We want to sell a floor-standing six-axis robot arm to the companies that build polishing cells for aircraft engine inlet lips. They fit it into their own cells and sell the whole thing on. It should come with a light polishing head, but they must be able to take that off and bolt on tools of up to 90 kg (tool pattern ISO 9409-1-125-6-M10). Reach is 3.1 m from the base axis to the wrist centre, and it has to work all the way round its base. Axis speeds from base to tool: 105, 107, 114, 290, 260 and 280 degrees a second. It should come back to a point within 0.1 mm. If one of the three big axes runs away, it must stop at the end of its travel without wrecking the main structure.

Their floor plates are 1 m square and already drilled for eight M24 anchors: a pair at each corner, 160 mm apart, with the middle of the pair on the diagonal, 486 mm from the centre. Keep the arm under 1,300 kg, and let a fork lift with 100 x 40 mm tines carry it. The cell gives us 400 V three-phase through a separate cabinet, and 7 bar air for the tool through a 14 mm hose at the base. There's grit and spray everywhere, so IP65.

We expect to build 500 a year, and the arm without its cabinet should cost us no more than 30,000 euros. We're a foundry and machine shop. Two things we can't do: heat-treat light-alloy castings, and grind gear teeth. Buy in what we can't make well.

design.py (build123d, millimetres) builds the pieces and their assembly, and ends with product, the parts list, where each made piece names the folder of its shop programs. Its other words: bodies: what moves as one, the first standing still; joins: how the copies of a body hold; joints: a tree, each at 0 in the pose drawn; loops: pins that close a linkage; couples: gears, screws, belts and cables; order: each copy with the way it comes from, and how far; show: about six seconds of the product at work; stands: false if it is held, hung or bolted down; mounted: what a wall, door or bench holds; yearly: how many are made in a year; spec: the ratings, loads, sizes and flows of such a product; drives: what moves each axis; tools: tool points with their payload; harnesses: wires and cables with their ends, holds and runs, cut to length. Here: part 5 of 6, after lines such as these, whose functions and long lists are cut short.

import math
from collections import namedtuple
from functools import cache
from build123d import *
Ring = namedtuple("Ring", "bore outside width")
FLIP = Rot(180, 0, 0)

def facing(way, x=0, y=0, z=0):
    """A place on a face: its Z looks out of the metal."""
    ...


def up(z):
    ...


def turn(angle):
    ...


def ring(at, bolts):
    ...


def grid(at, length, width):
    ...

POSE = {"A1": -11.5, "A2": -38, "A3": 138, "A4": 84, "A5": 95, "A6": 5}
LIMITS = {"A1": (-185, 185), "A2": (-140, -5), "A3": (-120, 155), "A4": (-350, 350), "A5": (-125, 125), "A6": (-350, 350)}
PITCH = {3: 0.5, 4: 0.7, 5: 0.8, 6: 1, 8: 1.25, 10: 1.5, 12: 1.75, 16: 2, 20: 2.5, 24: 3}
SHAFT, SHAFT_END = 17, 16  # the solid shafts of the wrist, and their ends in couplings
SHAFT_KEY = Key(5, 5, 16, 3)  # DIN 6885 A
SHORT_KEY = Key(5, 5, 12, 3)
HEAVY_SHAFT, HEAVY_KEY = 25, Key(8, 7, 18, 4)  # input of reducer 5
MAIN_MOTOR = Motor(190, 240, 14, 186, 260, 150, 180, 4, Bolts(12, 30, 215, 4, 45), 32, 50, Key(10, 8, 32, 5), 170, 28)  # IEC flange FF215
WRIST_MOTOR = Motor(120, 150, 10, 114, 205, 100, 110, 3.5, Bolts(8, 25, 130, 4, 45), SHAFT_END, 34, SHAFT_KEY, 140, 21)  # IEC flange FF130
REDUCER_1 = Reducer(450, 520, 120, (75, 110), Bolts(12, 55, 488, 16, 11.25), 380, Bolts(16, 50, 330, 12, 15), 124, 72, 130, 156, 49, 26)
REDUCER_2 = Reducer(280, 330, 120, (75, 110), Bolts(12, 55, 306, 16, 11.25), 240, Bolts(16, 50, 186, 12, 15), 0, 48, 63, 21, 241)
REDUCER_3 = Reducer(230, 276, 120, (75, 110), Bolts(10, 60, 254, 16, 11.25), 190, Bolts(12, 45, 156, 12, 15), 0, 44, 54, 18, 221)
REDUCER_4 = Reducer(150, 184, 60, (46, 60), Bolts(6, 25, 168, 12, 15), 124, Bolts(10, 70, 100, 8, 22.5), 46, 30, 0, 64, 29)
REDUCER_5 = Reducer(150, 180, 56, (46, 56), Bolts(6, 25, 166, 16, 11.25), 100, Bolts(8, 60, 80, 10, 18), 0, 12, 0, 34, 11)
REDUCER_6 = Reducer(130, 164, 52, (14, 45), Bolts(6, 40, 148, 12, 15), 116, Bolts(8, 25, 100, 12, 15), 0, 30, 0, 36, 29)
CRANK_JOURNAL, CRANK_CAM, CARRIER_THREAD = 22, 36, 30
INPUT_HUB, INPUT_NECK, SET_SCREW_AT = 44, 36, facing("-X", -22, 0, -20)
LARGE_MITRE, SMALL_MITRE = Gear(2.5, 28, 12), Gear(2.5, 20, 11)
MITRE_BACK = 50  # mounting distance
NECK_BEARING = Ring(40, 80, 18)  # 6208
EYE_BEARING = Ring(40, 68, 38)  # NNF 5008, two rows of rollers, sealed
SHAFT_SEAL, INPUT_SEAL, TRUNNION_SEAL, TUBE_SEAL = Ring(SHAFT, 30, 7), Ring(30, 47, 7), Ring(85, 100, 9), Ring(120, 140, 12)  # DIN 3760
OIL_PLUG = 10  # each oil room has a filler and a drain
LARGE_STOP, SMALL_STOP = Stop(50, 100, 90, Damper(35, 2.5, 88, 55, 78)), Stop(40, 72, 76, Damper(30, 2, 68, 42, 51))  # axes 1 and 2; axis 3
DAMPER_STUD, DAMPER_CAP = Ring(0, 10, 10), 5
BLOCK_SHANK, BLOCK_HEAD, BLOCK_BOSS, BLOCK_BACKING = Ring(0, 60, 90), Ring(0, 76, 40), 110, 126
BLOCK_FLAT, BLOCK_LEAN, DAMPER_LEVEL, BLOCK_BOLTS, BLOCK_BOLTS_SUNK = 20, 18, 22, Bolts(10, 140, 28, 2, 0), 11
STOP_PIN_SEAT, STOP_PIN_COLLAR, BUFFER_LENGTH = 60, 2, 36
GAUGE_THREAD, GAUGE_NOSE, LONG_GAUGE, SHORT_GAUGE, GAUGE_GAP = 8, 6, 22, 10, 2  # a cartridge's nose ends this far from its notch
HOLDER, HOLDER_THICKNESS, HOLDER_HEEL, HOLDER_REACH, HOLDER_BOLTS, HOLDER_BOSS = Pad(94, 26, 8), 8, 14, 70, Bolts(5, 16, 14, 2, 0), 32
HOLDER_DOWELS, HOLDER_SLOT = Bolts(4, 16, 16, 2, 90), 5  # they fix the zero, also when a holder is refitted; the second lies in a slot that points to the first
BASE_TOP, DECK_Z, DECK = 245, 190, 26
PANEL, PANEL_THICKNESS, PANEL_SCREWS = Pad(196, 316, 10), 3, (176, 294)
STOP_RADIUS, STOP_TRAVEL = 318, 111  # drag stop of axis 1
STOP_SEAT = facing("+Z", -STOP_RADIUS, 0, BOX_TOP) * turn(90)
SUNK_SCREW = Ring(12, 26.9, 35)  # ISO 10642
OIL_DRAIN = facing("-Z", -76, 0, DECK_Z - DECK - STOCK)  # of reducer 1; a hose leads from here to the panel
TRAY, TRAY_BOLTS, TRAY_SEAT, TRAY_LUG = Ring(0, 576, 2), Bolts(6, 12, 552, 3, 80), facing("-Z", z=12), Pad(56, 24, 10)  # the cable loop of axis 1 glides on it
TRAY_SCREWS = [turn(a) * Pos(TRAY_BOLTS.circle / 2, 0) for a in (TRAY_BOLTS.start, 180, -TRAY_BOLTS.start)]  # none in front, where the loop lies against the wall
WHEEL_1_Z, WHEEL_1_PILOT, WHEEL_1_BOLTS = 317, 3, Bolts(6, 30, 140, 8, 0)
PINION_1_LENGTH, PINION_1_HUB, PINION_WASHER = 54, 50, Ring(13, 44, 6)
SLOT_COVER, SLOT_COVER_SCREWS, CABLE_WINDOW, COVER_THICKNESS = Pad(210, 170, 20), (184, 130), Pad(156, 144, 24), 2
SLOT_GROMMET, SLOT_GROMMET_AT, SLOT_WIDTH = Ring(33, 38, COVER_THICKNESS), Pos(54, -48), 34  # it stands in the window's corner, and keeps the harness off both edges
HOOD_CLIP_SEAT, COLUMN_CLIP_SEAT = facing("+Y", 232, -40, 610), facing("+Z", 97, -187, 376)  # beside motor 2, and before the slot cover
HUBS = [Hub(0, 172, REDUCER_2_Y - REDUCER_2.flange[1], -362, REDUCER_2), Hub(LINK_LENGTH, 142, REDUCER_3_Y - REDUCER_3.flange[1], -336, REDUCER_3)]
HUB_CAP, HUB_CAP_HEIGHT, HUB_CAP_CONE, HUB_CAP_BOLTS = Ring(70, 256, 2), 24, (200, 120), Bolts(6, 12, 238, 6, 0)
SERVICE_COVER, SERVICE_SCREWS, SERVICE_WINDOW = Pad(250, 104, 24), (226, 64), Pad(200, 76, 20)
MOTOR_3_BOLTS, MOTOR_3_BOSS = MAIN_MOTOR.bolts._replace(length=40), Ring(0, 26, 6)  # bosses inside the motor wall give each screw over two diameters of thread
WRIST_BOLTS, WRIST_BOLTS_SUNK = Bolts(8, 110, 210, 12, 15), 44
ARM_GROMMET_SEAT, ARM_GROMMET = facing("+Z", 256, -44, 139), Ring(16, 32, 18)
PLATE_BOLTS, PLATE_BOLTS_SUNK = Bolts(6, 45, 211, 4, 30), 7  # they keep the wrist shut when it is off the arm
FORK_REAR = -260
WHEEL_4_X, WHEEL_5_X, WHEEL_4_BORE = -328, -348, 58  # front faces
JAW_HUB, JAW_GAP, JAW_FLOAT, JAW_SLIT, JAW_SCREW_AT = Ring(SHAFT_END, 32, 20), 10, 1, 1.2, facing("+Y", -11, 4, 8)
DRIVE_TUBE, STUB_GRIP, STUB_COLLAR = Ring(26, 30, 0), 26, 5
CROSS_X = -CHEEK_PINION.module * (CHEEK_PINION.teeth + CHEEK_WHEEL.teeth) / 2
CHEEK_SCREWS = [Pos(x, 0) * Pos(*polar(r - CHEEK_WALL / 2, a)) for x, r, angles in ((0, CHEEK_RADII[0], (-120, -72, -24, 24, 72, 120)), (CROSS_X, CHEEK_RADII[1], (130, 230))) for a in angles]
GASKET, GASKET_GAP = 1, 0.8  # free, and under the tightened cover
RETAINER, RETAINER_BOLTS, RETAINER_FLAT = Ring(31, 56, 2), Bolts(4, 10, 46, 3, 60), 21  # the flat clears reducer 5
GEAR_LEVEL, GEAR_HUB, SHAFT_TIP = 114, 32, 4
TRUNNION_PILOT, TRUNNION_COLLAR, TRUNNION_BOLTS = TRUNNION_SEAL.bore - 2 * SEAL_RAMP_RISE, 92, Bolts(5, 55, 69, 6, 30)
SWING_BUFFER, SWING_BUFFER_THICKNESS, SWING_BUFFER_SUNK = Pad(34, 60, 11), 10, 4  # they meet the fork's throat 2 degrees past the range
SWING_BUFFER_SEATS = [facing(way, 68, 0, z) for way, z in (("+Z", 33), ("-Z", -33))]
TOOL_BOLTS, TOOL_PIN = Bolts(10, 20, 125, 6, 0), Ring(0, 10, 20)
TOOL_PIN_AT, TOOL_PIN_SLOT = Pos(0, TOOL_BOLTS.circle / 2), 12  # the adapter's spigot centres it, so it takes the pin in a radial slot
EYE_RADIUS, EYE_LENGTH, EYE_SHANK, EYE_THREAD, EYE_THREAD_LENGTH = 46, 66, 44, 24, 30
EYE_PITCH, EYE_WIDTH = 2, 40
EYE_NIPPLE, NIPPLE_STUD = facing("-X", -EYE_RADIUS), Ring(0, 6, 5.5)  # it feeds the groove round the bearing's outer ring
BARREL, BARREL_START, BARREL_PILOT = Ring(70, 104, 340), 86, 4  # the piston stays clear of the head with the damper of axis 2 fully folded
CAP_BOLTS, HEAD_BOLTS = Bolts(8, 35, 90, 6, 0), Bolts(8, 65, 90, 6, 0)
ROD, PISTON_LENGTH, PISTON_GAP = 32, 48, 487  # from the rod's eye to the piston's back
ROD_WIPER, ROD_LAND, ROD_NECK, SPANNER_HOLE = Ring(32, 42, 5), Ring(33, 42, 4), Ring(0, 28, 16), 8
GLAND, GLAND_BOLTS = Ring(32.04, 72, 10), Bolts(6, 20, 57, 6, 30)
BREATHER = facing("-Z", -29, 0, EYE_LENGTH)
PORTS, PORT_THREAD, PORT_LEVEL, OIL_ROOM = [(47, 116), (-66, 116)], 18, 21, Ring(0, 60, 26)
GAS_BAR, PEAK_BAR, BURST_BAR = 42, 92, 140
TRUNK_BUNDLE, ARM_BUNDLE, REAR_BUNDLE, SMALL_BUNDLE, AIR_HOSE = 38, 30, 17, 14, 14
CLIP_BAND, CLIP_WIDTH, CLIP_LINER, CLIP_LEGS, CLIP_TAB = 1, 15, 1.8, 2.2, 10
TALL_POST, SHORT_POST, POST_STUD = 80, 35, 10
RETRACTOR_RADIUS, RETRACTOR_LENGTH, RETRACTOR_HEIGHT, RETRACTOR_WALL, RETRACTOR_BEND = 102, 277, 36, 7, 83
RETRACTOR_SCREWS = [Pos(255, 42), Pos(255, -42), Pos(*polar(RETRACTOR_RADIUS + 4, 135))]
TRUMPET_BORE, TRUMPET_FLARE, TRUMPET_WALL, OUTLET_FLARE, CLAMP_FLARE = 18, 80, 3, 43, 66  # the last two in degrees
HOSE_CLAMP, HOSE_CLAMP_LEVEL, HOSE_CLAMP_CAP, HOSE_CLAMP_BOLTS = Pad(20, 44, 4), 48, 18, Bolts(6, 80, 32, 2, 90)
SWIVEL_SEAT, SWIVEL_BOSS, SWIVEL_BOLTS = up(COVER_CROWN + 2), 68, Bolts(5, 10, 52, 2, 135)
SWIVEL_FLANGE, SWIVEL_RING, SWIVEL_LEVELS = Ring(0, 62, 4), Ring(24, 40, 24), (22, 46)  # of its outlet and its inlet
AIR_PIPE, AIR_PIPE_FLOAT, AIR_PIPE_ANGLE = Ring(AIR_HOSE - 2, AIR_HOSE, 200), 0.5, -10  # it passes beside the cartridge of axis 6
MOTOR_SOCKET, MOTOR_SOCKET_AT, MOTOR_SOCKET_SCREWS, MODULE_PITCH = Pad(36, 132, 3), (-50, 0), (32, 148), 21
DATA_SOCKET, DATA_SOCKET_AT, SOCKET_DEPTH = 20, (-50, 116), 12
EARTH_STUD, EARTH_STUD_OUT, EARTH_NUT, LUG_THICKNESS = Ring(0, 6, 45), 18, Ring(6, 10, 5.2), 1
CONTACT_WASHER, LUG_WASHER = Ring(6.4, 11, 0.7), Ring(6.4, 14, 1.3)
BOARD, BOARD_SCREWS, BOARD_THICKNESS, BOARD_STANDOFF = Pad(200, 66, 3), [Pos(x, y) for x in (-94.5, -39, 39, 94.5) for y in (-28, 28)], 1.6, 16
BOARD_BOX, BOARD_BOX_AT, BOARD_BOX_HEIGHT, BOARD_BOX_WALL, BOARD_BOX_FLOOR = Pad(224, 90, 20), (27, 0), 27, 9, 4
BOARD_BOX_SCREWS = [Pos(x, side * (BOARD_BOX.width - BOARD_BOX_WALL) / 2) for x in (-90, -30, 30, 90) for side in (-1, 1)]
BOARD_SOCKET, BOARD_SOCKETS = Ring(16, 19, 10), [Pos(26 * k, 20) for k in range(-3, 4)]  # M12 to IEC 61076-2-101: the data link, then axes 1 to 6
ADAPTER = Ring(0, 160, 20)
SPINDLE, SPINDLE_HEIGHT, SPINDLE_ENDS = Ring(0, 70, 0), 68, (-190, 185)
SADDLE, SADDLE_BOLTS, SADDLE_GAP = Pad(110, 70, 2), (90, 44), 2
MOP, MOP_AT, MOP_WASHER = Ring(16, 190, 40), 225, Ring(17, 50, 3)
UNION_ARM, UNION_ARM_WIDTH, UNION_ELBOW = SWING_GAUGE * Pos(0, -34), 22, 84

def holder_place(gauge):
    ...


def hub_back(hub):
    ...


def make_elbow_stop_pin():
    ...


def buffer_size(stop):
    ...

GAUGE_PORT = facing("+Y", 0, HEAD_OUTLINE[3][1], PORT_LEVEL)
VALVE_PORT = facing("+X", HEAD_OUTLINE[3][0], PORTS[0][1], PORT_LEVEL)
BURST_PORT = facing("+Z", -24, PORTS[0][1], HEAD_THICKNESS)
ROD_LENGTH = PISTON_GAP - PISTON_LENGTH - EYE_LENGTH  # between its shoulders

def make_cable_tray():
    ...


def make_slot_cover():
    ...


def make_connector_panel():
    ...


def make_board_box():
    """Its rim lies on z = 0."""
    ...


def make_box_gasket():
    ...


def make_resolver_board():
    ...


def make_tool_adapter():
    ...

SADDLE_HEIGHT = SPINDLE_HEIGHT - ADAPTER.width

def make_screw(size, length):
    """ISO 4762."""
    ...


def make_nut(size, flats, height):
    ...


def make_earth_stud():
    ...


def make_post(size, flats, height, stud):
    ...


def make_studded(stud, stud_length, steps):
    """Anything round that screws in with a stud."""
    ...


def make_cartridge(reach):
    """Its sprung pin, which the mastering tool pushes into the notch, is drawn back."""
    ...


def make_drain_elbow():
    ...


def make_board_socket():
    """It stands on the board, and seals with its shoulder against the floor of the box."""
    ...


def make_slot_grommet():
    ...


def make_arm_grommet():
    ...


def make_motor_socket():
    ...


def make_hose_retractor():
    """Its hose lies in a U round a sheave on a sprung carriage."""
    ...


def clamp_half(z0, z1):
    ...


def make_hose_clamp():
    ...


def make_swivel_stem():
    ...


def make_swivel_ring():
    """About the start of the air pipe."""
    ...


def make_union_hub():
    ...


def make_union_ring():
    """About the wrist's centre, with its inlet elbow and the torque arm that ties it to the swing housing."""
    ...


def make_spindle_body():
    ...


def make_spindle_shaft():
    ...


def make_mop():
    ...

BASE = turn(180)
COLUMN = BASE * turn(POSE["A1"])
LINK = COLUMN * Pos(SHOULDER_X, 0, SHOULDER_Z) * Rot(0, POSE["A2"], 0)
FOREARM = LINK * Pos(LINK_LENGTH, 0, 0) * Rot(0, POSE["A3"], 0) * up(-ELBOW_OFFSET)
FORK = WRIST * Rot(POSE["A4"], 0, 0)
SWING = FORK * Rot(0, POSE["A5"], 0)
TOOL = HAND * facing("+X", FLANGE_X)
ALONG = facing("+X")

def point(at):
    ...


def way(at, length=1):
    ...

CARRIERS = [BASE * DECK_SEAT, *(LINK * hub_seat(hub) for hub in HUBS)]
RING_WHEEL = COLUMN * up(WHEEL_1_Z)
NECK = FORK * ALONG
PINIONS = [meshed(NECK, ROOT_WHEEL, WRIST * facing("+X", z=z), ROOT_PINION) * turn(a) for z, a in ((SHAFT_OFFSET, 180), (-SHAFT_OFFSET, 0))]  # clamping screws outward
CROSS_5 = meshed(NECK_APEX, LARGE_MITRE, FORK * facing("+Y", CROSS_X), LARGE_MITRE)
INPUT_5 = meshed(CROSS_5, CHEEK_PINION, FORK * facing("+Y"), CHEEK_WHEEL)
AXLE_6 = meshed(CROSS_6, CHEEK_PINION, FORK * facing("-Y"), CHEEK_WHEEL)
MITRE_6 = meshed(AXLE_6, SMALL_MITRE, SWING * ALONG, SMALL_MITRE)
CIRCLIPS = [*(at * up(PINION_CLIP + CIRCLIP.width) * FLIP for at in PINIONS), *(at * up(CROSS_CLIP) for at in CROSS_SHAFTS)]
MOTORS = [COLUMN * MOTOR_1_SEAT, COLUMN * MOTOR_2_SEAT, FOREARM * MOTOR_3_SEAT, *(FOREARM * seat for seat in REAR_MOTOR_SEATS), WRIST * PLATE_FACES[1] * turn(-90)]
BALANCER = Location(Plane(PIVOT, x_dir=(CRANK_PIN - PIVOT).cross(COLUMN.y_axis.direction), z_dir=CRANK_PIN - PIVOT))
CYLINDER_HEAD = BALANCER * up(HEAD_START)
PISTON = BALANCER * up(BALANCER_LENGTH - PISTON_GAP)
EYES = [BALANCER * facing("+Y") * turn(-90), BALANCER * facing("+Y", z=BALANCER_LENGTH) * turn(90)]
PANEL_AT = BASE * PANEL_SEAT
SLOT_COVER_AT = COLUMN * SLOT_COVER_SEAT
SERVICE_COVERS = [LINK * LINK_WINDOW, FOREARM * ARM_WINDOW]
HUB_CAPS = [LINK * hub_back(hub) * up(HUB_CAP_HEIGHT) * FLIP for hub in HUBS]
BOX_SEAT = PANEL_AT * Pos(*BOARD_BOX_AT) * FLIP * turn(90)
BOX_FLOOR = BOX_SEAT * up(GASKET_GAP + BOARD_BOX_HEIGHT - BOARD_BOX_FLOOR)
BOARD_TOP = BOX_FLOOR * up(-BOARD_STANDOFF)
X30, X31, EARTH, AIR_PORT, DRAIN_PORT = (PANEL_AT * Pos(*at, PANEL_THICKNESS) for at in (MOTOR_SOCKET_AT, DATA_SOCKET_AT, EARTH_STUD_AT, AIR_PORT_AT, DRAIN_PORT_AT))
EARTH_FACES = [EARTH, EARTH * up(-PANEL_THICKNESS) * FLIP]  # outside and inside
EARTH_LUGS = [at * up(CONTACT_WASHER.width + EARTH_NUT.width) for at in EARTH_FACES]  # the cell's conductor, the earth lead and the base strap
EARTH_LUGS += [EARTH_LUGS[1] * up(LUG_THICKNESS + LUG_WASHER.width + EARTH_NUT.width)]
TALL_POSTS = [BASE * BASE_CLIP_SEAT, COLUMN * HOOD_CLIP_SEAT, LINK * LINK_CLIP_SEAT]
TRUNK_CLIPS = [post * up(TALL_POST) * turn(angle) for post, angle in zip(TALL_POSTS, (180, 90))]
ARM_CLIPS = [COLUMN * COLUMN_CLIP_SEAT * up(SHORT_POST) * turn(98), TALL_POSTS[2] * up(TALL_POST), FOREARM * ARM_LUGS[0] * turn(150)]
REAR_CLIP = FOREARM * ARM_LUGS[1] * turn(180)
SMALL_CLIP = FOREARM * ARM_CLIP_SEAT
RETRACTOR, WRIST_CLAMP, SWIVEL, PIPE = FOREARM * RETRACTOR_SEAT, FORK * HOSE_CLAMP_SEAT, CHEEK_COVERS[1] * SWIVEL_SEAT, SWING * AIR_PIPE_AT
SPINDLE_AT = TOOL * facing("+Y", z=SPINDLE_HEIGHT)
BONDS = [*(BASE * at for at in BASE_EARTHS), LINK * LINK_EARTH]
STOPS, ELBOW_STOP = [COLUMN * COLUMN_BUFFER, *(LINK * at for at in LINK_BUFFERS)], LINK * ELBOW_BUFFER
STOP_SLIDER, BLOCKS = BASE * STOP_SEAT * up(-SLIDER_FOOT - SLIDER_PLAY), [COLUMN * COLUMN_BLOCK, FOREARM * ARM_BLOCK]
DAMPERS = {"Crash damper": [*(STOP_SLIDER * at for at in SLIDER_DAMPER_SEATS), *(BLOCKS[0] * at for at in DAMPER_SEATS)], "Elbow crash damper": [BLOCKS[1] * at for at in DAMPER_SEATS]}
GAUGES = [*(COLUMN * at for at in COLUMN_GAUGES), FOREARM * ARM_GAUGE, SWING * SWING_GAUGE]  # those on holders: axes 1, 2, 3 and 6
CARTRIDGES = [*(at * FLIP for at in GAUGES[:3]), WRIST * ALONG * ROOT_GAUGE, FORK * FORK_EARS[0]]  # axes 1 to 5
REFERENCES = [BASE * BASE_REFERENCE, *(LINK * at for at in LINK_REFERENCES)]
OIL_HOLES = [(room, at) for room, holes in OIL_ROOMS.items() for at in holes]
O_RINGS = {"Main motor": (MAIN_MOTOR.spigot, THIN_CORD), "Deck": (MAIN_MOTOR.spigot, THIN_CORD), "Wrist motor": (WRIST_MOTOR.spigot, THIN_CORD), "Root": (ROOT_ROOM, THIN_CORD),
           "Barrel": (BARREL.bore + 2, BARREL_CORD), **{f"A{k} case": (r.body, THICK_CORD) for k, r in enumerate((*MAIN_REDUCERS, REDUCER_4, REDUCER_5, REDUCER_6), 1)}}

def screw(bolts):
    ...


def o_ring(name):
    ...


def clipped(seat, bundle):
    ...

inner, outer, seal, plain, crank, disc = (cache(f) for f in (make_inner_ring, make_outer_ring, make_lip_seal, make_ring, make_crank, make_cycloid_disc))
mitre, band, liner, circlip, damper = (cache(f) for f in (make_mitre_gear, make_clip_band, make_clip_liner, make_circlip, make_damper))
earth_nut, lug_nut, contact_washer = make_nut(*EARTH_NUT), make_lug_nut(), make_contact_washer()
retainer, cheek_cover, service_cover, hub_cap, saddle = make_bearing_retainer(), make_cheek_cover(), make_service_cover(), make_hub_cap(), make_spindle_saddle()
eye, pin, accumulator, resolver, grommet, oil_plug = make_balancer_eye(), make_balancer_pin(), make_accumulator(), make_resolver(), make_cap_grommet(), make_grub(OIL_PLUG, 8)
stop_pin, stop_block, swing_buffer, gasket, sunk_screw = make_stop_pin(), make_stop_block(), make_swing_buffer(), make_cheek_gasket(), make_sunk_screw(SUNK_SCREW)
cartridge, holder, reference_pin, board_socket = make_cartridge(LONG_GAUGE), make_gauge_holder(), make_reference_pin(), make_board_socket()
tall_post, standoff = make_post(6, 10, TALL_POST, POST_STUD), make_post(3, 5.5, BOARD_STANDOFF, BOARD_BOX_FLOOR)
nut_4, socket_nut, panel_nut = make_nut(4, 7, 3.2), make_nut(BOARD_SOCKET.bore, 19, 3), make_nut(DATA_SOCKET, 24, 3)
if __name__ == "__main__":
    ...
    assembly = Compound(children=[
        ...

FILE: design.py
        CYLINDER_HEAD * up(BARREL_PILOT) * o_ring("Barrel"),  # Barrel O-ring-1
        *[CYLINDER_HEAD * facing("-Z", *at) * accumulator for at in PORTS],  # Accumulator
        CYLINDER_HEAD * GAUGE_PORT * make_studded(OIL_PLUG, 10, [(14, 10), (40, 32)]),  # Pressure gauge-1
        CYLINDER_HEAD * VALVE_PORT * make_studded(12, 12, [(19, 8), (15, 24)]),  # Filling valve-1
        CYLINDER_HEAD * BURST_PORT * make_studded(12, 12, [(19, 12)]),  # Bursting disc-1
        BALANCER * BREATHER * make_studded(5, 4, [(8, 5)]),  # Breather filter-1

        *[at * stop_pin for at in STOPS],  # Stop pin
        *[at * up(STOP_PIN_COLLAR) * plain(buffer_size(LARGE_STOP)) for at in STOPS],  # Stop buffer
        ELBOW_STOP * make_elbow_stop_pin(),  # Elbow stop pin-1
        ELBOW_STOP * up(STOP_PIN_COLLAR) * plain(buffer_size(SMALL_STOP)),  # Elbow stop buffer-1
        *[at * stop_block for at in BLOCKS],  # Stop block
        *[at * screw(BLOCK_BOLTS) for block in BLOCKS for at in ring(block * up(BLOCK_HEAD.width - BLOCK_BOLTS_SUNK), BLOCK_BOLTS)],  # Stop block screw
        *[at * damper(LARGE_STOP.damper) for at in DAMPERS["Crash damper"]],  # Crash damper
        *[at * damper(SMALL_STOP.damper) for at in DAMPERS["Elbow crash damper"]],  # Elbow crash damper
        *[SWING * at * swing_buffer for at in SWING_BUFFER_SEATS],  # Swing buffer
        *[holder_place(at) * holder for at in GAUGES],  # Gauge holder
        *[at * screw(HOLDER_BOLTS) for gauge in GAUGES for at in ring(holder_place(gauge) * up(HOLDER_THICKNESS), HOLDER_BOLTS)],  # Holder screw
        *[at * FLIP * plain(Ring(0, *HOLDER_DOWELS[:2])) for gauge in GAUGES for at in ring(holder_place(gauge) * up(HOLDER_THICKNESS), HOLDER_DOWELS)],  # Holder dowel
        *[at * cartridge for at in CARTRIDGES],  # Gauge cartridge
        GAUGES[3] * up(HOLDER_THICKNESS) * make_cartridge(SHORT_GAUGE),  # Short gauge cartridge-1
        *[at * reference_pin for at in REFERENCES],  # Reference pin
        *[at * oil_plug for room, at in OIL_HOLES],  # Oil plug
        BASE * OIL_DRAIN * make_drain_elbow(),  # Drain elbow-1
        BASE * TRAY_SEAT * make_cable_tray(),  # Cable tray-1
        *[BASE * TRAY_SEAT * up(TRAY.width) * at * screw(TRAY_BOLTS) for at in TRAY_SCREWS],  # Tray screw
        *[at * hub_cap for at in HUB_CAPS],  # Hub cap
        *[at * grommet for at in HUB_CAPS],  # Cap grommet
        *[at * screw(HUB_CAP_BOLTS) for hub in HUBS for at in ring(LINK * hub_back(hub) * up(HUB_CAP.width), HUB_CAP_BOLTS)],  # Hub cap screw
        SLOT_COVER_AT * make_slot_cover(),  # Slot cover-1
        SLOT_COVER_AT * SLOT_GROMMET_AT * make_slot_grommet(),  # Slot grommet-1
        *[at * make_screw(6, 12) for at in grid(SLOT_COVER_AT * up(COVER_THICKNESS), *SLOT_COVER_SCREWS)],  # Slot cover screw
        *[at * service_cover for at in SERVICE_COVERS],  # Service cover
        *[at * make_screw(6, 12) for cover in SERVICE_COVERS for at in grid(cover * up(COVER_THICKNESS), *SERVICE_SCREWS)],  # Service cover screw
        FOREARM * ARM_GROMMET_SEAT * make_arm_grommet(),  # Arm grommet-1

        PANEL_AT * make_connector_panel(),  # Connector panel-1
        *[at * make_screw(6, 12) for at in grid(PANEL_AT * up(PANEL_THICKNESS), *PANEL_SCREWS)],  # Panel screw
        X30 * make_motor_socket(),  # Motor socket-1
        *[at * make_screw(4, 12) for at in grid(X30 * up(4), *MOTOR_SOCKET_SCREWS)],  # Socket screw
        *[at * nut_4 for at in grid(X30 * up(-PANEL_THICKNESS) * FLIP, *MOTOR_SOCKET_SCREWS)],  # Socket nut
        X31 * make_studded(DATA_SOCKET, SOCKET_DEPTH, [(27, 4), (23, 20)]),  # Data socket-1
        AIR_PORT * make_studded(DATA_SOCKET, 2 * SOCKET_DEPTH, [(27, 6), (24, 50), (12, 72)]),  # Air coupling-1
        DRAIN_PORT * make_studded(DATA_SOCKET, 2 * SOCKET_DEPTH, [(27, 6), (22, 24)]),  # Drain coupling-1
        *[at * up(-PANEL_THICKNESS) * FLIP * panel_nut for at in (X31, AIR_PORT, DRAIN_PORT)],  # Panel nut
        EARTH * up(EARTH_STUD_OUT) * make_earth_stud(),  # Earth stud-1
        *[at * contact_washer for at in EARTH_FACES],  # Contact washer
        *[at * up(CONTACT_WASHER.width) * earth_nut for at in EARTH_FACES],  # Earth nut
        *[at * up(LUG_THICKNESS) * lug_nut for at in EARTH_LUGS],  # Lug nut
        *[at * make_screw(6, 10) for at in BONDS],  # Bonding screw
        BOX_SEAT * up(GASKET_GAP) * make_board_box(),  # Board box-1
        BOX_SEAT * up((GASKET_GAP - GASKET) / 2) * make_box_gasket(),  # Box gasket-1
        *[BOX_SEAT * at * up(-PANEL_THICKNESS) * FLIP * make_screw(4, 12) for at in BOARD_BOX_SCREWS],  # Box screw
        BOARD_TOP * up(-BOARD_THICKNESS) * make_resolver_board(),  # Resolver board-1
        BOARD_TOP * BOARD_SOCKETS[0] * make_board_socket(),  # Link socket-1
        *[BOARD_TOP * at * board_socket for at in BOARD_SOCKETS[1:]],  # Resolver socket
        *[BOX_FLOOR * at * up(BOARD_BOX_FLOOR) * socket_nut for at in BOARD_SOCKETS],  # Board socket nut
        *[BOX_FLOOR * at * FLIP * standoff for at in BOARD_SCREWS],  # Board standoff
        *[BOARD_TOP * at * up(-BOARD_THICKNESS) * FLIP * make_screw(3, 6) for at in BOARD_SCREWS],  # Board screw
        *[at * tall_post for at in TALL_POSTS],  # Tall post
        COLUMN * COLUMN_CLIP_SEAT * make_post(6, 10, SHORT_POST, POST_STUD),  # Short post-1
        *[clipped(at, TRUNK_BUNDLE) * band(TRUNK_BUNDLE) for at in TRUNK_CLIPS],  # Trunk clip band
        *[clipped(at, TRUNK_BUNDLE) * liner(TRUNK_BUNDLE) for at in TRUNK_CLIPS],  # Trunk clip liner
        *[clipped(at, ARM_BUNDLE) * band(ARM_BUNDLE) for at in ARM_CLIPS],  # Arm clip band
        *[clipped(at, ARM_BUNDLE) * liner(ARM_BUNDLE) for at in ARM_CLIPS],  # Arm clip liner
        clipped(REAR_CLIP, REAR_BUNDLE) * band(REAR_BUNDLE),  # Rear clip band-1
        clipped(REAR_CLIP, REAR_BUNDLE) * liner(REAR_BUNDLE),  # Rear clip liner-1
        clipped(SMALL_CLIP, SMALL_BUNDLE) * band(SMALL_BUNDLE),  # Small clip band-1
        clipped(SMALL_CLIP, SMALL_BUNDLE) * liner(SMALL_BUNDLE),  # Small clip liner-1
        *[at * up(CLIP_LEGS) * make_screw(6, 12) for at in (*TRUNK_CLIPS, *ARM_CLIPS, REAR_CLIP, SMALL_CLIP)],  # Clip screw
        RETRACTOR * make_hose_retractor(),  # Hose retractor-1
        *[RETRACTOR * at * up(RETRACTOR_HEIGHT) * make_screw(6, 45) for at in RETRACTOR_SCREWS],  # Retractor screw
        WRIST_CLAMP * make_hose_clamp(),  # Hose clamp-1
        WRIST_CLAMP * clamp_half(HOSE_CLAMP_LEVEL, HOSE_CLAMP_LEVEL + HOSE_CLAMP_CAP),  # Hose clamp cap-1
        *[at * screw(HOSE_CLAMP_BOLTS) for at in ring(WRIST_CLAMP * up(HOSE_CLAMP_LEVEL + HOSE_CLAMP_CAP), HOSE_CLAMP_BOLTS)],  # Hose clamp screw
        SWIVEL * make_swivel_stem(),  # Swivel stem-1
        *[at * screw(SWIVEL_BOLTS) for at in ring(SWIVEL * up(SWIVEL_FLANGE.width), SWIVEL_BOLTS)],  # Swivel screw
        PIPE * make_swivel_ring(),  # Swivel ring-1
        PIPE * plain(AIR_PIPE),  # Air pipe-1

        TOOL * make_tool_adapter(),  # Tool adapter-1
        TOOL * make_union_hub(),  # Union hub-1
        SWING * make_union_ring(),  # Union ring-1
        *[at * screw(HOLDER_BOLTS) for at in ring(SWING * holder_place(UNION_ARM) * up(HOLDER_THICKNESS), HOLDER_BOLTS)],  # Union screw
        TOOL * TOOL_PIN_AT * up(-TOOL_PIN.width / 2) * plain(TOOL_PIN),  # Tool pin-1
        *[at * screw(TOOL_BOLTS) for at in ring(TOOL * up(ADAPTER.width - 11), TOOL_BOLTS)],  # Adapter screw
        *[SPINDLE_AT * turn(a) * saddle for a in (0, 180)],  # Spindle saddle
        *[at * make_screw(8, 110) for at in grid(TOOL * up(SPINDLE_HEIGHT + SADDLE_HEIGHT), *SADDLE_BOLTS)],  # Saddle screw
        SPINDLE_AT * make_spindle_body(),  # Spindle body-1
        SPINDLE_AT * make_spindle_shaft(),  # Spindle shaft-1
        SPINDLE_AT * up(MOP_AT) * make_mop(),  # Polishing wheel-1
        SPINDLE_AT * up(MOP_AT + MOP.width) * plain(MOP_WASHER),  # Wheel washer-1
        SPINDLE_AT * up(MOP_AT + MOP.width + MOP_WASHER.width) * make_nut(16, 24, 14.8),  # Wheel nut-1
    ])


# ================================================================ product
def some(name, *numbers):
    return [f"{name}-{k}" for k in numbers]


def every(name, count, first=1):
    return some(name, *range(first, first + count))


def one(*names):
    return [f"{name}-1" for name in names]


def rings(bearing, *numbers):
    return some(f"{bearing} inner ring", *numbers) + some(f"{bearing} outer ring", *numbers)


def clip(name, k=1):
    return [f"{name} clip band-{k}", f"{name} clip liner-{k}"]


def stops(name, *numbers):
    return some(f"{name} pin", *numbers) + some(f"{name} buffer", *numbers)


def block(k):
    return [f"Stop block-{k}", *every("Stop block screw", 2, 2 * k - 1)]


def gauge(k):
    """Holder, cartridge, dowels and screws."""
    return [f"Gauge holder-{k}", f"Gauge cartridge-{k}" if k < len(GAUGES) else "Short gauge cartridge-1", *every("Holder dowel", 2, 2 * k - 1), *every("Holder screw", 2, 2 * k - 1)]


def plugs(*rooms):
    return {f"Oil plug-{k}": at for k, (room, at) in enumerate(OIL_HOLES, 1) if room in rooms}


def thread(at, size, length, male=False, pitch=None):
    return {"male": male, "d": size, "pitch": pitch or PITCH[size], "from": point(at), "to": point(at * up(-length))}


ORANGE, BLACK, STEEL, AMBER = "#f07a12 paint", "#1c1d21 paint", "ground steel", "#c8620f plastic"
MADE = [
    ("ductile iron", BLACK, ["Base frame"]),
    ("ductile iron", ORANGE, ["Column", "Link arm", "Swing housing"]),
    ("aluminium A356", ORANGE, ["Forearm", "Fork", "Cheek cover"]),
    ("aluminium 6061-T6", ORANGE, ["Wrist root", "Bearing plate"]),
    ("aluminium 3003-H14", ORANGE, ["Hub cap"]),
    ("aluminium 6061-T6", "aluminium", ["Tool adapter", "Spindle saddle", "Neck spacer", "Board box"]),
    ("aluminium 7075-T6", BLACK, ["Balancer head"]),
    ("case-hardening steel 16MnCr5", STEEL, ["Pinion A1", "Wheel A1", "Pinion shaft A4", "Pinion shaft A5", "Wheel A4", "Tube wheel", "Cheek pinion", "Cheek wheel A5", "Cheek wheel A6"]),
    ("alloy steel 42CrMo4", "bright steel", ["Hollow shaft", "Centre shaft", "Cross shaft", "Trunnion"]),
    ("alloy steel 42CrMo4", "blackened steel", ["Coupling", "Balancer pin", "Stop slider", "Stop pin", "Elbow stop pin", "Reference pin"]),
    ("alloy steel 42CrMo4", "nickel", ["Tool flange"]),
    ("alloy steel 42CrMo4", "chrome", ["Piston rod"]),
    ("steel C45", "blackened steel", ["Piston"]),
    ("steel C45", BLACK, ["Balancer cap", "Balancer eye"]),
    ("structural steel S355", BLACK, ["Balancer barrel", "Stop plate"]),
    ("structural steel S355", "blackened steel", ["Cable tube", "Drive stub"]),
    ("structural steel S355", ORANGE, ["Gauge holder"]),
    ("steel DC01", BLACK, ["Connector panel", "Cable tray"]),
    ("steel DC01", ORANGE, ["Slot cover", "Service cover"]),
    ("steel DC01", "blackened steel", ["Bearing retainer"]),
    ("phosphor bronze", "bronze", ["Rod gland"]),
    ("FR4", "green", ["Resolver board"]),
    ("rubber NBR", "black rubber", ["Cheek gasket", "Box gasket"]),
    ("steel C45", "blackened steel", ["Stop block"]),
]
pieces = {name: {"folder": name.lower().replace(" ", "_"), "material": material, "finish": finish} for material, finish, names in MADE for name in names}
ROD_THREAD = EYE_THREAD_LENGTH - 2 * EYE_PITCH

pieces["Piston rod"]["threads"] = [thread(at, EYE_THREAD, ROD_THREAD, True, EYE_PITCH) for at in (up(-EYE_THREAD_LENGTH) * FLIP, up(ROD_LENGTH + EYE_THREAD_LENGTH))]
pieces["Balancer cap"]["threads"] = [thread(up(EYE_LENGTH - EYE_THREAD_LENGTH) * FLIP, EYE_THREAD, ROD_THREAD, True, EYE_PITCH)]
pieces["Balancer eye"]["threads"] = [thread(facing("+X", EYE_LENGTH), EYE_THREAD, EYE_THREAD_LENGTH, pitch=EYE_PITCH)]
pieces["Piston"]["threads"] = [thread(up(PISTON_LENGTH), EYE_THREAD, EYE_THREAD_LENGTH, pitch=EYE_PITCH)]


def buy(name, what, grams=None, material="steel", finish=STEEL, threads=()):
    pieces[name] = {"bought": what} | ({"grams": grams, "material": material, "finish": finish} if grams else {}) | ({"threads": list(threads)} if threads else {})


for size, what, grams in (("Main", "AC servo motor 190, 400 V 5.8 kW, 22 N m, 11 A, up to 4500 rpm, with shaft seal, 24 V holding brake of 50 N m and resolver", (14500, 5200, 3000, 250, 350, 200, 90, 280)),
                          ("Wrist", "AC servo motor 120, 400 V 2.7 kW, 6.5 N m, 5.5 A, up to 6000 rpm, with shaft seal, 24 V holding brake and resolver", (5200, 1600, 1000, 250, 170, 120, 35, 95))):
    for part, weight in zip(("stator", "rotor", "brake", "resolver", "cap", "sockets", "inner ring", "outer ring"), grams):
        buy(f"{size} motor {part}", what, weight, finish=BLACK if part in ("stator", "cap", "sockets") else STEEL)
pieces["Main motor rotor"]["threads"] = [thread(up(-MAIN_MOTOR.reach) * FLIP, 12, 26)]

REDUCER_PARTS = {"reducer case": 1, "reducer carrier": 1, "reducer input": 1, "eccentric shaft": 3, "cycloid disc": 2, "main bearing inner ring": 2, "main bearing outer ring": 2, "output seal": 1}
# rated torque, rated tilting moment, grams of the parts; laden and at full reach the robot tilts reducer 1 with 9300 N m
REDUCERS = {"A1": (REDUCER_1, 4900, 20000, (38000, 46500, 2700, 800, 10400, 1500, 3300, 250)), "A2": (REDUCER_2, 4900, 7000, (13500, 20500, 500, 780, 4400, 460, 950, 90)),
            "A3": (REDUCER_3, 3300, 4000, (10500, 12800, 1100, 650, 2500, 370, 750, 70)), "A4": (REDUCER_4, 500, 1700, (3300, 3700, 850)), "A5": (REDUCER_5, 560, 1600, (4700, 2900, 450)),
            "A6": (REDUCER_6, 400, 1600, (2900, 3800, 1100))}
for axis, (reducer, torque, tilt, grams) in REDUCERS.items():
    for part, weight in zip(REDUCER_PARTS, grams):
        buy(f"{axis} {part}", f"cycloidal reducer {reducer.rim} with angular-contact main bearings and output seal, {reducer.ratio} to 1, {torque} N m, tilting moment {tilt} N m", weight)
    if reducer.cranks:
        pieces[f"{axis} reducer case"]["finish"] = BLACK if axis == "A1" else ORANGE
        pieces[f"{axis} output seal"] |= {"material": "rubber FKM", "finish": "black rubber"}
    if axis not in ("A4", "A5"):
        pieces[f"{axis} reducer carrier"]["threads"] = [thread(at * FLIP, reducer.output_bolts.size, CARRIER_THREAD) for at in ring(Pos(), reducer.output_bolts)]
pieces["A2 reducer input"]["threads"] = pieces["A3 reducer input"]["threads"] = [thread(SET_SCREW_AT, 6, 6)]
pieces["A1 reducer input"]["threads"] = [thread(at, WHEEL_1_BOLTS.size, 15) for at in ring(up(WHEEL_1_Z - DECK_Z), WHEEL_1_BOLTS)]

# Cap screws are of grade 12.9 unless named. All of them, and the threads of the balancer's eyes and piston, are set with medium thread locker
SCREWS = {"Main motor screw": MAIN_MOTOR.bolts, "Wrist motor screw": WRIST_MOTOR.bolts, "Wheel screw": WHEEL_1_BOLTS, "Pinion screw": (12, 35), "Wrist screw": WRIST_BOLTS,
          "Retainer screw": RETAINER_BOLTS, "Cheek cover screw": (5, 16), "Trunnion screw": TRUNNION_BOLTS, "Keeper screw": (16, 25), "Balancer cap screw": CAP_BOLTS,
          "Balancer head screw": HEAD_BOLTS, "Hub cap screw": HUB_CAP_BOLTS, "Socket screw": (4, 12), "Stop block screw": BLOCK_BOLTS, "Board screw": (3, 6), "Adapter screw": TOOL_BOLTS,
          "Saddle screw": (8, 110), "Plate screw": PLATE_BOLTS, "Gland screw": GLAND_BOLTS, "Holder screw": HOLDER_BOLTS, "Union screw": HOLDER_BOLTS, "Jaw hub screw": (3, 12), "Box screw": (4, 12),
          "Bonding screw": (6, 10), "Tray screw": TRAY_BOLTS, "Retractor screw": (6, 45), "Hose clamp screw": HOSE_CLAMP_BOLTS, "Swivel screw": SWIVEL_BOLTS,
          **dict.fromkeys(("Slot cover screw", "Service cover screw", "Panel screw", "Clip screw"), (6, 12)),
          **{f"{axis} case screw": r.case_bolts for axis, (r, *_) in REDUCERS.items()}, **{f"{axis} carrier screw": r.output_bolts for axis, (r, *_) in REDUCERS.items()}}
for name, (size, length, *_) in SCREWS.items():
    buy(name, f"ISO4762 M{size}x{length}")
buy("Elbow motor screw", f"ISO4762 M{MOTOR_3_BOLTS.size}x{MOTOR_3_BOLTS.length} 8.8")  # tightened to 60 N m in the cast aluminium
for name, size in (("Socket nut", 4), ("Earth nut", 6), ("Wheel nut", 16)):
    buy(name, f"ISO4032 M{size}")
buy("Stop plate screw", f"ISO10642 M{SUNK_SCREW.bore}x{SUNK_SCREW.width}")
# The sealed bearings are greased for life; the open ones run in the oil of their room and let it through
for name, what, grams in (("Shaft", "ball bearing 6003-2RS C3, 17 x 35 x 10", 39), ("Pilot", "ball bearing 61903 C3, 17 x 30 x 7", 18), ("Tube", "ball bearing 61808-2RS C3, 40 x 52 x 7", 33),
                          ("Neck", "ball bearing 6208 C3, 40 x 80 x 18", 370), ("Trunnion", "ball bearing 61817 C3, 85 x 110 x 13", 270), ("Swing", "ball bearing 6006 C3, 30 x 55 x 13", 117)):
    buy(f"{name} bearing inner ring", what, grams // 3, "bearing steel")
    buy(f"{name} bearing outer ring", what, 2 * grams // 3, "bearing steel")
for size, names in ((SHAFT_KEY, ("Centre shaft", "Cross shaft", "A6 input")), (SHORT_KEY, ("Stub", "Pinion", "Hollow shaft", "A4 input")), (HEAVY_KEY, ("A5 input",))):
    for name in names:
        buy(f"{name} key", "parallel key DIN6885 A {} x {} x {}, steel C45".format(*size), round(0.0073 * size.width * size.height * size.length, 1), "steel C45")
for name, size, grams in (("Tube seal", TUBE_SEAL, 90), ("Input seal", INPUT_SEAL, 15), ("Pinion seal", SHAFT_SEAL, 7), ("Trunnion seal", TRUNNION_SEAL, 35)):
    buy(name, "rotary shaft seal {} x {} x {}, type A, fkm".format(*size), grams, "rubber FKM", "black rubber")
for name, size in (("Trunk", TRUNK_BUNDLE), ("Arm", ARM_BUNDLE), ("Rear", REAR_BUNDLE), ("Small", SMALL_BUNDLE)):
    what = f"cushioned cable clip {size} x {CLIP_WIDTH} with long tab, for M6"
    buy(f"{name} clip band", what, 0.6 * size, "zinc steel", "zinc steel")
    buy(f"{name} clip liner", what, 0.14 * size, "rubber", "black rubber")
for name, size, height, stud, grams in (("Tall post", 6, TALL_POST, POST_STUD, 54), ("Short post", 6, SHORT_POST, POST_STUD, 21), ("Board standoff", 3, BOARD_STANDOFF, BOARD_BOX_FLOOR, 3)):
    buy(name, f"male-female hexagon standoff M{size} x {height} + {stud}, steel", grams, "steel", "zinc steel", [thread(Pos(), size, stud, True), thread(up(height), size, 2 * size + 1)])
buy("Hose retractor", f"dress-pack spring retractor for a {AIR_HOSE} mm hose, with outlet trumpet and push-in inlet, pay-out 540 mm at 20 to 60 N", 1500, "PA6", "black plastic")
buy("Hose clamp", f"dress-pack clamp with trumpet R{TRUMPET_FLARE} for a sleeved {AIR_HOSE} mm hose", 100, "PA6", "black plastic")
buy("Hose clamp cap", "cap for the dress-pack clamp", 10, "PA6", "black plastic")
for name, grams in (("Swivel stem", 130), ("Swivel ring", 75)):
    buy(name, f"flanged rotary air elbow on ball bearings, 10 bar, push-in inlet and O-ring socket {AIR_HOSE}", grams, "aluminium", "aluminium")
buy("Air pipe", f"aluminium air pipe {AIR_PIPE.outside} x 1, cut to length", 22, "aluminium", "aluminium")
for name, gear, bore, grams in (("Hollow", LARGE_MITRE, NECK_BEARING.bore, 220), ("Large", LARGE_MITRE, SHAFT, 260), ("Small", SMALL_MITRE, SHAFT, 170)):
    buy(f"{name} mitre gear", f"hardened and lapped mitre gear, module {gear.module}, {gear.teeth} teeth, bore {bore} with keyway", grams)
buy("Circlip", "shaft circlip DIN 471 17 x 1, groove 16.2 x 1.1", 0.83, "spring steel", "blackened steel")
buy("Wheel circlip", "shaft circlip DIN 471 25 x 1.2, groove 23.9 x 1.3", 1.84, "spring steel", "blackened steel")
buy("Input circlip", "shaft circlip DIN 471 58 x 2, groove 55 x 2.15", 12.6, "spring steel", "blackened steel")
pieces["Circlip"]["flexible"] = pieces["Wheel circlip"]["flexible"] = pieces["Input circlip"]["flexible"] = True
buy("Input set screw", "ISO4026 M6x6")
buy("Shim", "shim ring 17 x 24 x 1, steel, DIN 988", 1.8)
buy("Neck shim", "shim ring 40 x 50 x 1, steel, DIN 988", 5.5)
JAW_UNIT = "backlash-free jaw coupling 32 x 50 with clamping hubs and preloaded spider of 98 Shore A, bores 16 with keyway, 12.5 N m, 25 at peak, 13000 rpm"
buy("Jaw hub", JAW_UNIT, 34, "aluminium", "aluminium", [thread(JAW_SCREW_AT * up(-4 - JAW_SLIT / 2), 3, 9)])
buy("Spider", JAW_UNIT, 4, "TPU", "red plastic")
buy("Pinion washer", "shaft end washer {} x {} x {}, hardened".format(*PINION_WASHER), 65, finish="zinc steel")
buy("Keeper washer", "large washer ISO7093 M16, 50 x 3", 41, finish="zinc steel")
buy("Wheel washer", "large washer ISO7093 M16, 50 x 3", 41, finish="zinc steel")
buy("Tool pin", f"ISO2338 {TOOL_PIN.outside}x{TOOL_PIN.width}")
for part, grams in (("inner", 120), ("outer", 410)):  # the balancer pulls with 22.5 kN with the arm level, and with 40 kN at most in a runaway
    buy(f"Eye bearing {part} ring", "sealed full-complement cylindrical roller bearing NNF 5008, {} x {} x {}, C 79 kN, C0 116 kN".format(*EYE_BEARING), grams, "bearing steel")
buy("Grease nipple", "grease nipple DIN 71412 A M6", 2.5, finish="zinc steel", threads=[thread(Pos(), NIPPLE_STUD.outside, NIPPLE_STUD.width, True)])
buy("Holder dowel", f"ISO2338 {HOLDER_DOWELS.size}x{HOLDER_DOWELS.length}")
buy("Earth stud", f"ROD M{EARTH_STUD.outside}x{EARTH_STUD.width}")
buy("Contact washer", "toothed contact washer DIN 6797 A {} x {} x {}".format(*CONTACT_WASHER), 0.3, "spring steel", "zinc steel")
buy("Lug nut", "hexagon nut M6 with captive conical spring washer", 3.6, finish="zinc steel", threads=[thread(up(LUG_WASHER.width + EARTH_NUT.width), EARTH_NUT.bore, EARTH_NUT.width)])
buy("Guide band", "piston guide band 10 x 1.5, PTFE with bronze, cut from the roll", 10, "PTFE", "bronze")
pieces["Guide band"]["flexible"] = True
buy("Piston seal", "hydraulic piston seal 70 x 60 x 7, 400 bar", 9, "rubber NBR", "black rubber")
buy("Rod seal", "hydraulic rod seal 32 x 42 x 7, polyurethane u-cup, 400 bar", 4, "TPU", "black rubber")
buy("Rod wiper", "metal-cased rod wiper {} x {} x {}".format(*ROD_WIPER), 8, "rubber NBR", "black rubber")
for name, (bore, cord) in O_RINGS.items():
    buy(f"{name} O-ring", f"O-ring {bore} x {cord.thickness}, NBR", round(0.003 * bore * cord.thickness**2, 1), "rubber NBR", "black rubber")
# Each coupling takes 1 mm of length either way, against 1.3 mm in all that the forearm grows when warm
buy("Drive tube", f"high-modulus carbon-fibre tube {DRIVE_TUBE.outside} x {DRIVE_TUBE.bore}, two thirds of the fibres lengthwise and the rest at 45 degrees, axial modulus 200 GPa, cut to length", 285, "carbon fibre", "black plastic")
buy("Accumulator", f"hydraulic diaphragm accumulator 1.1 l, 210 bar, nitrogen at {GAS_BAR} bar, stud ISO 9974-2 with captive seal", 3600, finish=BLACK, threads=[thread(Pos(), PORT_THREAD, 12, True, 1.5)])
buy("Pressure gauge", "pressure gauge 40, 0 to 160 bar, stud M10x1 with captive seal", 70, finish=BLACK, threads=[thread(Pos(), OIL_PLUG, 10, True, 1)])
buy("Filling valve", "test coupling with check valve, 400 bar, stud M12x1.5 with captive seal", 60, finish="blackened steel", threads=[thread(Pos(), 12, 12, True, 1.5)])
buy("Bursting disc", f"bursting disc plug, {BURST_BAR} bar, stud M12x1.5 with captive seal", 35, finish="zinc steel", threads=[thread(Pos(), 12, 12, True, 1.5)])
buy("Breather filter", "sintered bronze breather filter M5", 2, "brass", "bronze", [thread(Pos(), 5, 4, True)])
for name, stop, grams in (("Stop", LARGE_STOP, 260), ("Elbow stop", SMALL_STOP, 125)):
    buy(f"{name} buffer", "polyurethane sleeve {} x {} x {}, 95 Shore A".format(*buffer_size(stop)), grams, "TPU", AMBER)
for name, stop, grams in zip(DAMPERS, (LARGE_STOP, SMALL_STOP), (235, 140)):
    buy(name, "one-shot crash damper with folding steel tube {} x {} x {}, stroke {} at {} kN, stud M10".format(*stop.damper), grams, finish="zinc steel",
        threads=[thread(Pos(), DAMPER_STUD.outside, DAMPER_STUD.width, True)])
buy("Swing buffer", f"polyurethane pad {SWING_BUFFER.length} x {SWING_BUFFER.width} x {SWING_BUFFER_THICKNESS}, 95 Shore A", 23, "TPU", AMBER)
for name, reach in (("Gauge", LONG_GAUGE), ("Short gauge", SHORT_GAUGE)):
    buy(f"{name} cartridge", f"mastering cartridge M8 with sprung pin and cap, reach {reach}", 20, finish="blackened steel", threads=[thread(Pos(), GAUGE_THREAD, HOLDER_THICKNESS, True)])
buy("Drain elbow", "swivel elbow fitting M10x1 for a 10 mm hose", 35, "brass", "nickel", [thread(Pos(), OIL_PLUG, 8, True, 1)])
for name, what, grams in (("Air", f"bulkhead air plug with built-in hose-burst valve, for a {AIR_HOSE} mm hose", 210), ("Drain", "bulkhead oil drain union with cap, for a 10 mm hose", 80)):
    buy(f"{name} coupling", f"{what}, M20x1.5", grams, "brass", "nickel", [thread(Pos(), DATA_SOCKET, 2 * SOCKET_DEPTH, True, 1.5)])
buy("Oil plug", "taper screw plug DIN906 M10x1, magnetic", 4, finish="zinc steel", threads=[thread(Pos(), OIL_PLUG, 8, True, 1)])
buy("Cap grommet", "rubber grommet for a 70 mm hole, 70 x 60, 2 mm panel", 24, "rubber CR", "black rubber")
buy("Slot grommet", f"slit rubber grommet for a {SLOT_GROMMET.outside} mm hole, bore {SLOT_GROMMET.bore}, {COVER_THICKNESS} mm panel", 9, "rubber CR", "black rubber")
buy("Arm grommet", f"slit rubber cable bush for a {ARM_GROMMET.outside} mm hole", 16, "rubber CR", "black rubber")
buy("Motor socket", "heavy-duty panel connector, six modules of 6 contacts, 690 V 40 A, in a closed IP65 housing with six EMC cable glands", 720, "aluminium", "grey paint")
buy("Data socket", "circular panel connector M23, 12 pins, M20x1.5, potted, with screened lead", 60, "brass", "nickel", [thread(Pos(), DATA_SOCKET, SOCKET_DEPTH, True, 1.5)])
buy("Panel nut", "panel nut M20x1.5", 5, "brass", "nickel", [thread(up(3), DATA_SOCKET, 3, pitch=1.5)])
buy("Board socket nut", "panel nut M16x1.5", 3, "brass", "nickel", [thread(up(3), BOARD_SOCKET.bore, 3, pitch=1.5)])
for name, pins in (("Link", 4), ("Resolver", 8)):
    buy(f"{name} socket", f"screened M12 board socket, {pins} pins, IP67, rear-mounted by M16x1.5 with captive seal", 18, "brass", "nickel",
        [thread(up(BOARD_STANDOFF + BOARD_SOCKET.width), BOARD_SOCKET.bore, BOARD_SOCKET.width, True, 1.5)])
SPINDLE_UNIT = "radially compliant air motor spindle, 6 bar, 1.2 kW, 3000 rpm, M16 arbor"
for name, grams in (("Union hub", 400), ("Union ring", 680)):
    buy(name, "rotary air union, hollow bore 160, one passage of 10, 10 bar, with bearing, seals and torque arm", grams, "aluminium", "aluminium")
buy("Spindle body", SPINDLE_UNIT, 3200, "aluminium", "light grey paint")
buy("Spindle shaft", SPINDLE_UNIT, 1900, threads=[thread(up(MOP_AT + MOP.width + 24), MOP.bore, 28, True)])
buy("Polishing wheel", "non-woven polishing wheel 190 x 40 x 16", 600, "nylon", "dark grey plastic")


def motor_copies(number):
    """The fixed copies, the turning copies and the screws of motor 1 to 6."""
    name, k = ("Main motor", number) if number < 4 else ("Wrist motor", number - 3)
    fixed = [f"{name} {part}-{k}" for part in ("stator", "brake", "resolver", "cap", "sockets")] + every(f"{name} outer ring", 2, 2 * k - 1)
    bolts = every("Elbow motor screw", MOTOR_3_BOLTS.count) if number == 3 else every(f"{name} screw", 4, 4 * k - 3)
    return fixed, [f"{name} rotor-{k}", *every(f"{name} inner ring", 2, 2 * k - 1)], bolts


FIXED, TURNING, MOTOR_SCREWS = (dict(enumerate(column, 1)) for column in zip(*map(motor_copies, range(1, 7))))


def screws(name):
    return every(name, SCREWS[name].count)


def case_side(axis):
    inside = [*every(f"{axis} main bearing outer ring", 2), f"{axis} output seal-1"] if REDUCERS[axis][0].cranks else []
    return [f"{axis} reducer case-1", f"{axis} case O-ring-1", *inside, *screws(f"{axis} case screw")]


def carrier_side(axis):
    inside = every(f"{axis} main bearing inner ring", 2) if REDUCERS[axis][0].cranks else []
    return [f"{axis} reducer carrier-1", *inside, *screws(f"{axis} carrier screw")]


def jaw_hubs(*numbers):
    return some("Jaw hub", *numbers) + some("Jaw hub screw", *numbers)


def drive_line(k, axis):
    pairs = [copy for name in ("Drive stub", "Stub key", "Spider", "Shaft bearing inner ring") for copy in every(name, 2, 2 * k - 1)]
    return [*TURNING[k + 3], f"Drive tube-{k}", f"Pinion shaft {axis}-1", f"Pinion key-{k}", f"Circlip-{k}", *pairs, *jaw_hubs(2 * k - 1, 2 * k, 2 * k + 3, 2 * k + 4)]


def cross_line(k, *gears):
    return [f"Cross shaft-{k}", *gears, f"Circlip-{k + 2}", f"Shim-{k + 6}", *every("Cross shaft key", 2, 2 * k - 1), *every("Shaft bearing inner ring", 2, 2 * k + 3)]


bodies = {
    "base": ["Base frame-1", *carrier_side("A1")],
    "column": [*one("Column", "Tube seal", "Slot cover", "Balancer pin", "Eye bearing inner ring", "Keeper washer", "Keeper screw", "Short post", "Slot grommet"), *case_side("A1"), *case_side("A2"), *FIXED[1], *FIXED[2],
               *MOTOR_SCREWS[1], *MOTOR_SCREWS[2], *stops("Stop", 1), *block(1), *some("Crash damper", 3, 4), *plugs("column"), *every("Main motor O-ring", 2), *every("Slot cover screw", 4), *gauge(1), *gauge(2),
               "Tall post-2", *clip("Trunk", 2), *clip("Arm", 1), *some("Clip screw", 2, 3)],
    "link arm": [*one("Link arm", "Service cover"), *carrier_side("A2"), *carrier_side("A3"), "Balancer pin-2", "Eye bearing inner ring-2", "Keeper washer-2", "Keeper screw-2", *stops("Stop", 2, 3), *stops("Elbow stop", 1),
                 *some("Reference pin", 2, 3), "Bonding screw-3", *every("Hub cap", 2), *every("Cap grommet", 2), *every("Hub cap screw", 12), *every("Service cover screw", 4), "Tall post-3", *clip("Arm", 2), "Clip screw-4"],
    "forearm": [*one("Forearm", "Bearing plate", "Wrist root", "Input seal", "Tube bearing outer ring", "Arm grommet", "Root O-ring", "Wrist motor O-ring"), *case_side("A3"), *case_side("A4"),
                *(copy for k in (3, 4, 5, 6) for copy in FIXED[k] + MOTOR_SCREWS[k]), *screws("Wrist screw"), *screws("Plate screw"), *every("Pinion seal", 2), *every("Shaft bearing outer ring", 4),
                *block(2), *every("Elbow crash damper", 2), *gauge(3), "Gauge cartridge-4", *plugs("elbow", "root"), "Service cover-2", *every("Service cover screw", 4, 5),
                *clip("Arm", 3), *clip("Rear"), *clip("Small"), *every("Clip screw", 3, 5), "Hose retractor-1", *every("Retractor screw", 3)],
    "fork": [*one("Fork", "Neck bearing outer ring", "Neck spacer", "Trunnion bearing outer ring", "Trunnion seal"), *carrier_side("A4"), *case_side("A5"), *every("Shaft bearing outer ring", 4, 5), "Gauge cartridge-5",
             *every("Bearing retainer", 2), *every("Retainer screw", 6), *every("Cheek cover", 2), *every("Cheek gasket", 2), *plugs("cheeks"), *every("Cheek cover screw", 2 * len(CHEEK_SCREWS)),
             *one("Hose clamp", "Hose clamp cap", "Swivel stem"), *screws("Hose clamp screw"), *screws("Swivel screw")],
    "swing": [*one("Swing housing", "Trunnion", "Trunnion bearing inner ring", "Swing bearing outer ring"), *carrier_side("A5"), *case_side("A6"), *screws("Trunnion screw"),
              *some("Shaft bearing outer ring", 9, 10), *every("Swing buffer", 2), *gauge(4), *plugs("swing"), *one("Union ring", "Air pipe", "Swivel ring"), *screws("Union screw")],
    "flange": [*one("Tool flange", "Tool adapter", "Tool pin", "Union hub", "Spindle body"), *carrier_side("A6"), *screws("Adapter screw"), *every("Spindle saddle", 2), *every("Saddle screw", 4)],
    "spindle": one("Spindle shaft", "Polishing wheel", "Wheel washer", "Wheel nut"),
    "stop slider": ["Stop slider-1", *every("Crash damper", 2)],
    "cylinder": [*one("Balancer barrel", "Balancer cap", "Balancer head", "Balancer eye", "Eye bearing outer ring", "Grease nipple", "Rod seal", "Rod gland", "Rod wiper", "Barrel O-ring", "Pressure gauge", "Filling valve", "Bursting disc", "Breather filter"),
                 *every("Accumulator", 2), *screws("Gland screw"), *screws("Balancer cap screw"), *screws("Balancer head screw")],
    "piston": [*one("Piston", "Piston rod", "Piston seal"), *every("Guide band", 2), "Balancer eye-2", "Eye bearing outer ring-2", "Grease nipple-2"],
    "rotor 1": [*TURNING[1], *one("Pinion A1", "Pinion washer", "Pinion screw")],
    "input 1": [*one("A1 reducer input", "Wheel A1"), *screws("Wheel screw")],
    "rotor 2": [*TURNING[2], "A2 reducer input-1", "Input set screw-1"],
    "rotor 3": [*TURNING[3], "A3 reducer input-1", "Input set screw-2"],
    "rotor 4": [*drive_line(1, "A4"), "Shim-1"],
    "input 4": one("A4 reducer input", "A4 input key", "Wheel A4", "Input circlip"),
    "rotor 5": drive_line(2, "A5"),
    "tube 5": [*one("Hollow shaft", "Tube wheel", "Hollow mitre gear", "Tube bearing inner ring", "Neck bearing inner ring", "Neck shim", "Pilot bearing outer ring"), *every("Hollow shaft key", 2)],
    "cross 5": cross_line(1, "Large mitre gear-1", "Cheek pinion-1", "Shim-3"),
    "input 5": one("A5 reducer input", "A5 input key", "Cheek wheel A5", "Wheel circlip"),
    "rotor 6": [*TURNING[6], *one("Coupling", "Centre shaft", "Small mitre gear", "Pilot bearing inner ring"), *every("Centre shaft key", 2)],
    "cross 6": cross_line(2, "Small mitre gear-2", "Cheek pinion-2"),
    "axle 6": cross_line(3, "Small mitre gear-3", "Cheek wheel A6-1", "Shim-5"),
    "input 6": [*one("A6 reducer input", "A6 input key", "Swing bearing inner ring"), "Small mitre gear-4", "Shim-10"],
    # The wrist is a differential: a shaft that drives through a joint turns with that joint too.
    "rotor 5 with A4": ["Shim-2"], "cross 6 with A5": ["Shim-4"], "rotor 6 with A5": ["Shim-6"],
}


def hinge(name, on, at, moves=None, **more):
    return {"name": name, "type": "hinge", "on": on, "moves": moves or name, "at": point(at), "axis": way(at), **more}


def main_axis(name, on, moves, at):
    return hinge(name, on, at, moves, range=[end - POSE[name] for end in LIMITS[name]])


def in_mesh(follows, drive, ratio, *between):
    return {"follows": follows, "drive": drive, "ratio": ratio, "between": list(between)}


def in_reducer(follows, axis, ratio):
    return in_mesh(follows, axis, ratio, f"{axis} reducer input-1", f"{axis} reducer carrier-1") | {"unit": True}


joints = [
    main_axis("A1", "base", "column", CARRIERS[0]), main_axis("A2", "column", "link arm", CARRIERS[1]), main_axis("A3", "link arm", "forearm", CARRIERS[2]),
    main_axis("A4", "forearm", "fork", NECK * up(FORK_REAR)), main_axis("A5", "fork", "swing", FORK * facing("+Y")), main_axis("A6", "swing", "flange", TOOL),
    hinge("spindle", "flange", SPINDLE_AT),
    hinge("stop slider", "base", BASE * STOP_SEAT * ALONG, type="slide", range=[-STOP_TRAVEL, STOP_TRAVEL]),
    hinge("cylinder", "column", EYES[0]), hinge("piston", "cylinder", PISTON, type="slide"),
    hinge("input 1", "column", RING_WHEEL), hinge("rotor 1", "column", MOTORS[0]), hinge("rotor 2", "column", MOTORS[1]), hinge("rotor 3", "forearm", MOTORS[2]),
    hinge("input 4", "forearm", NECK * up(WHEEL_4_X)), hinge("rotor 4", "forearm", PINIONS[0] * up(WHEEL_4_X)),
    hinge("input 5", "fork", INPUT_5 * up(GEAR_LEVEL)), hinge("cross 5", "fork", CROSS_5 * up(GEAR_LEVEL)), hinge("tube 5", "fork", NECK * up(WHEEL_5_X)),
    hinge("rotor 5 with A4", "forearm", CIRCLIPS[1] * FLIP), hinge("rotor 5", "rotor 5 with A4", CIRCLIPS[1] * FLIP),
    hinge("input 6", "swing", MITRE_6 * up(MITRE_BACK)), hinge("axle 6", "swing", AXLE_6 * up(GEAR_LEVEL)),
    hinge("cross 6 with A5", "fork", CIRCLIPS[3]), hinge("cross 6", "cross 6 with A5", CIRCLIPS[3]),
    hinge("rotor 6 with A5", "fork", NECK * up(CROSS_X - MITRE_BACK)), hinge("rotor 6", "rotor 6 with A5", NECK * up(CROSS_X - MITRE_BACK)),
]
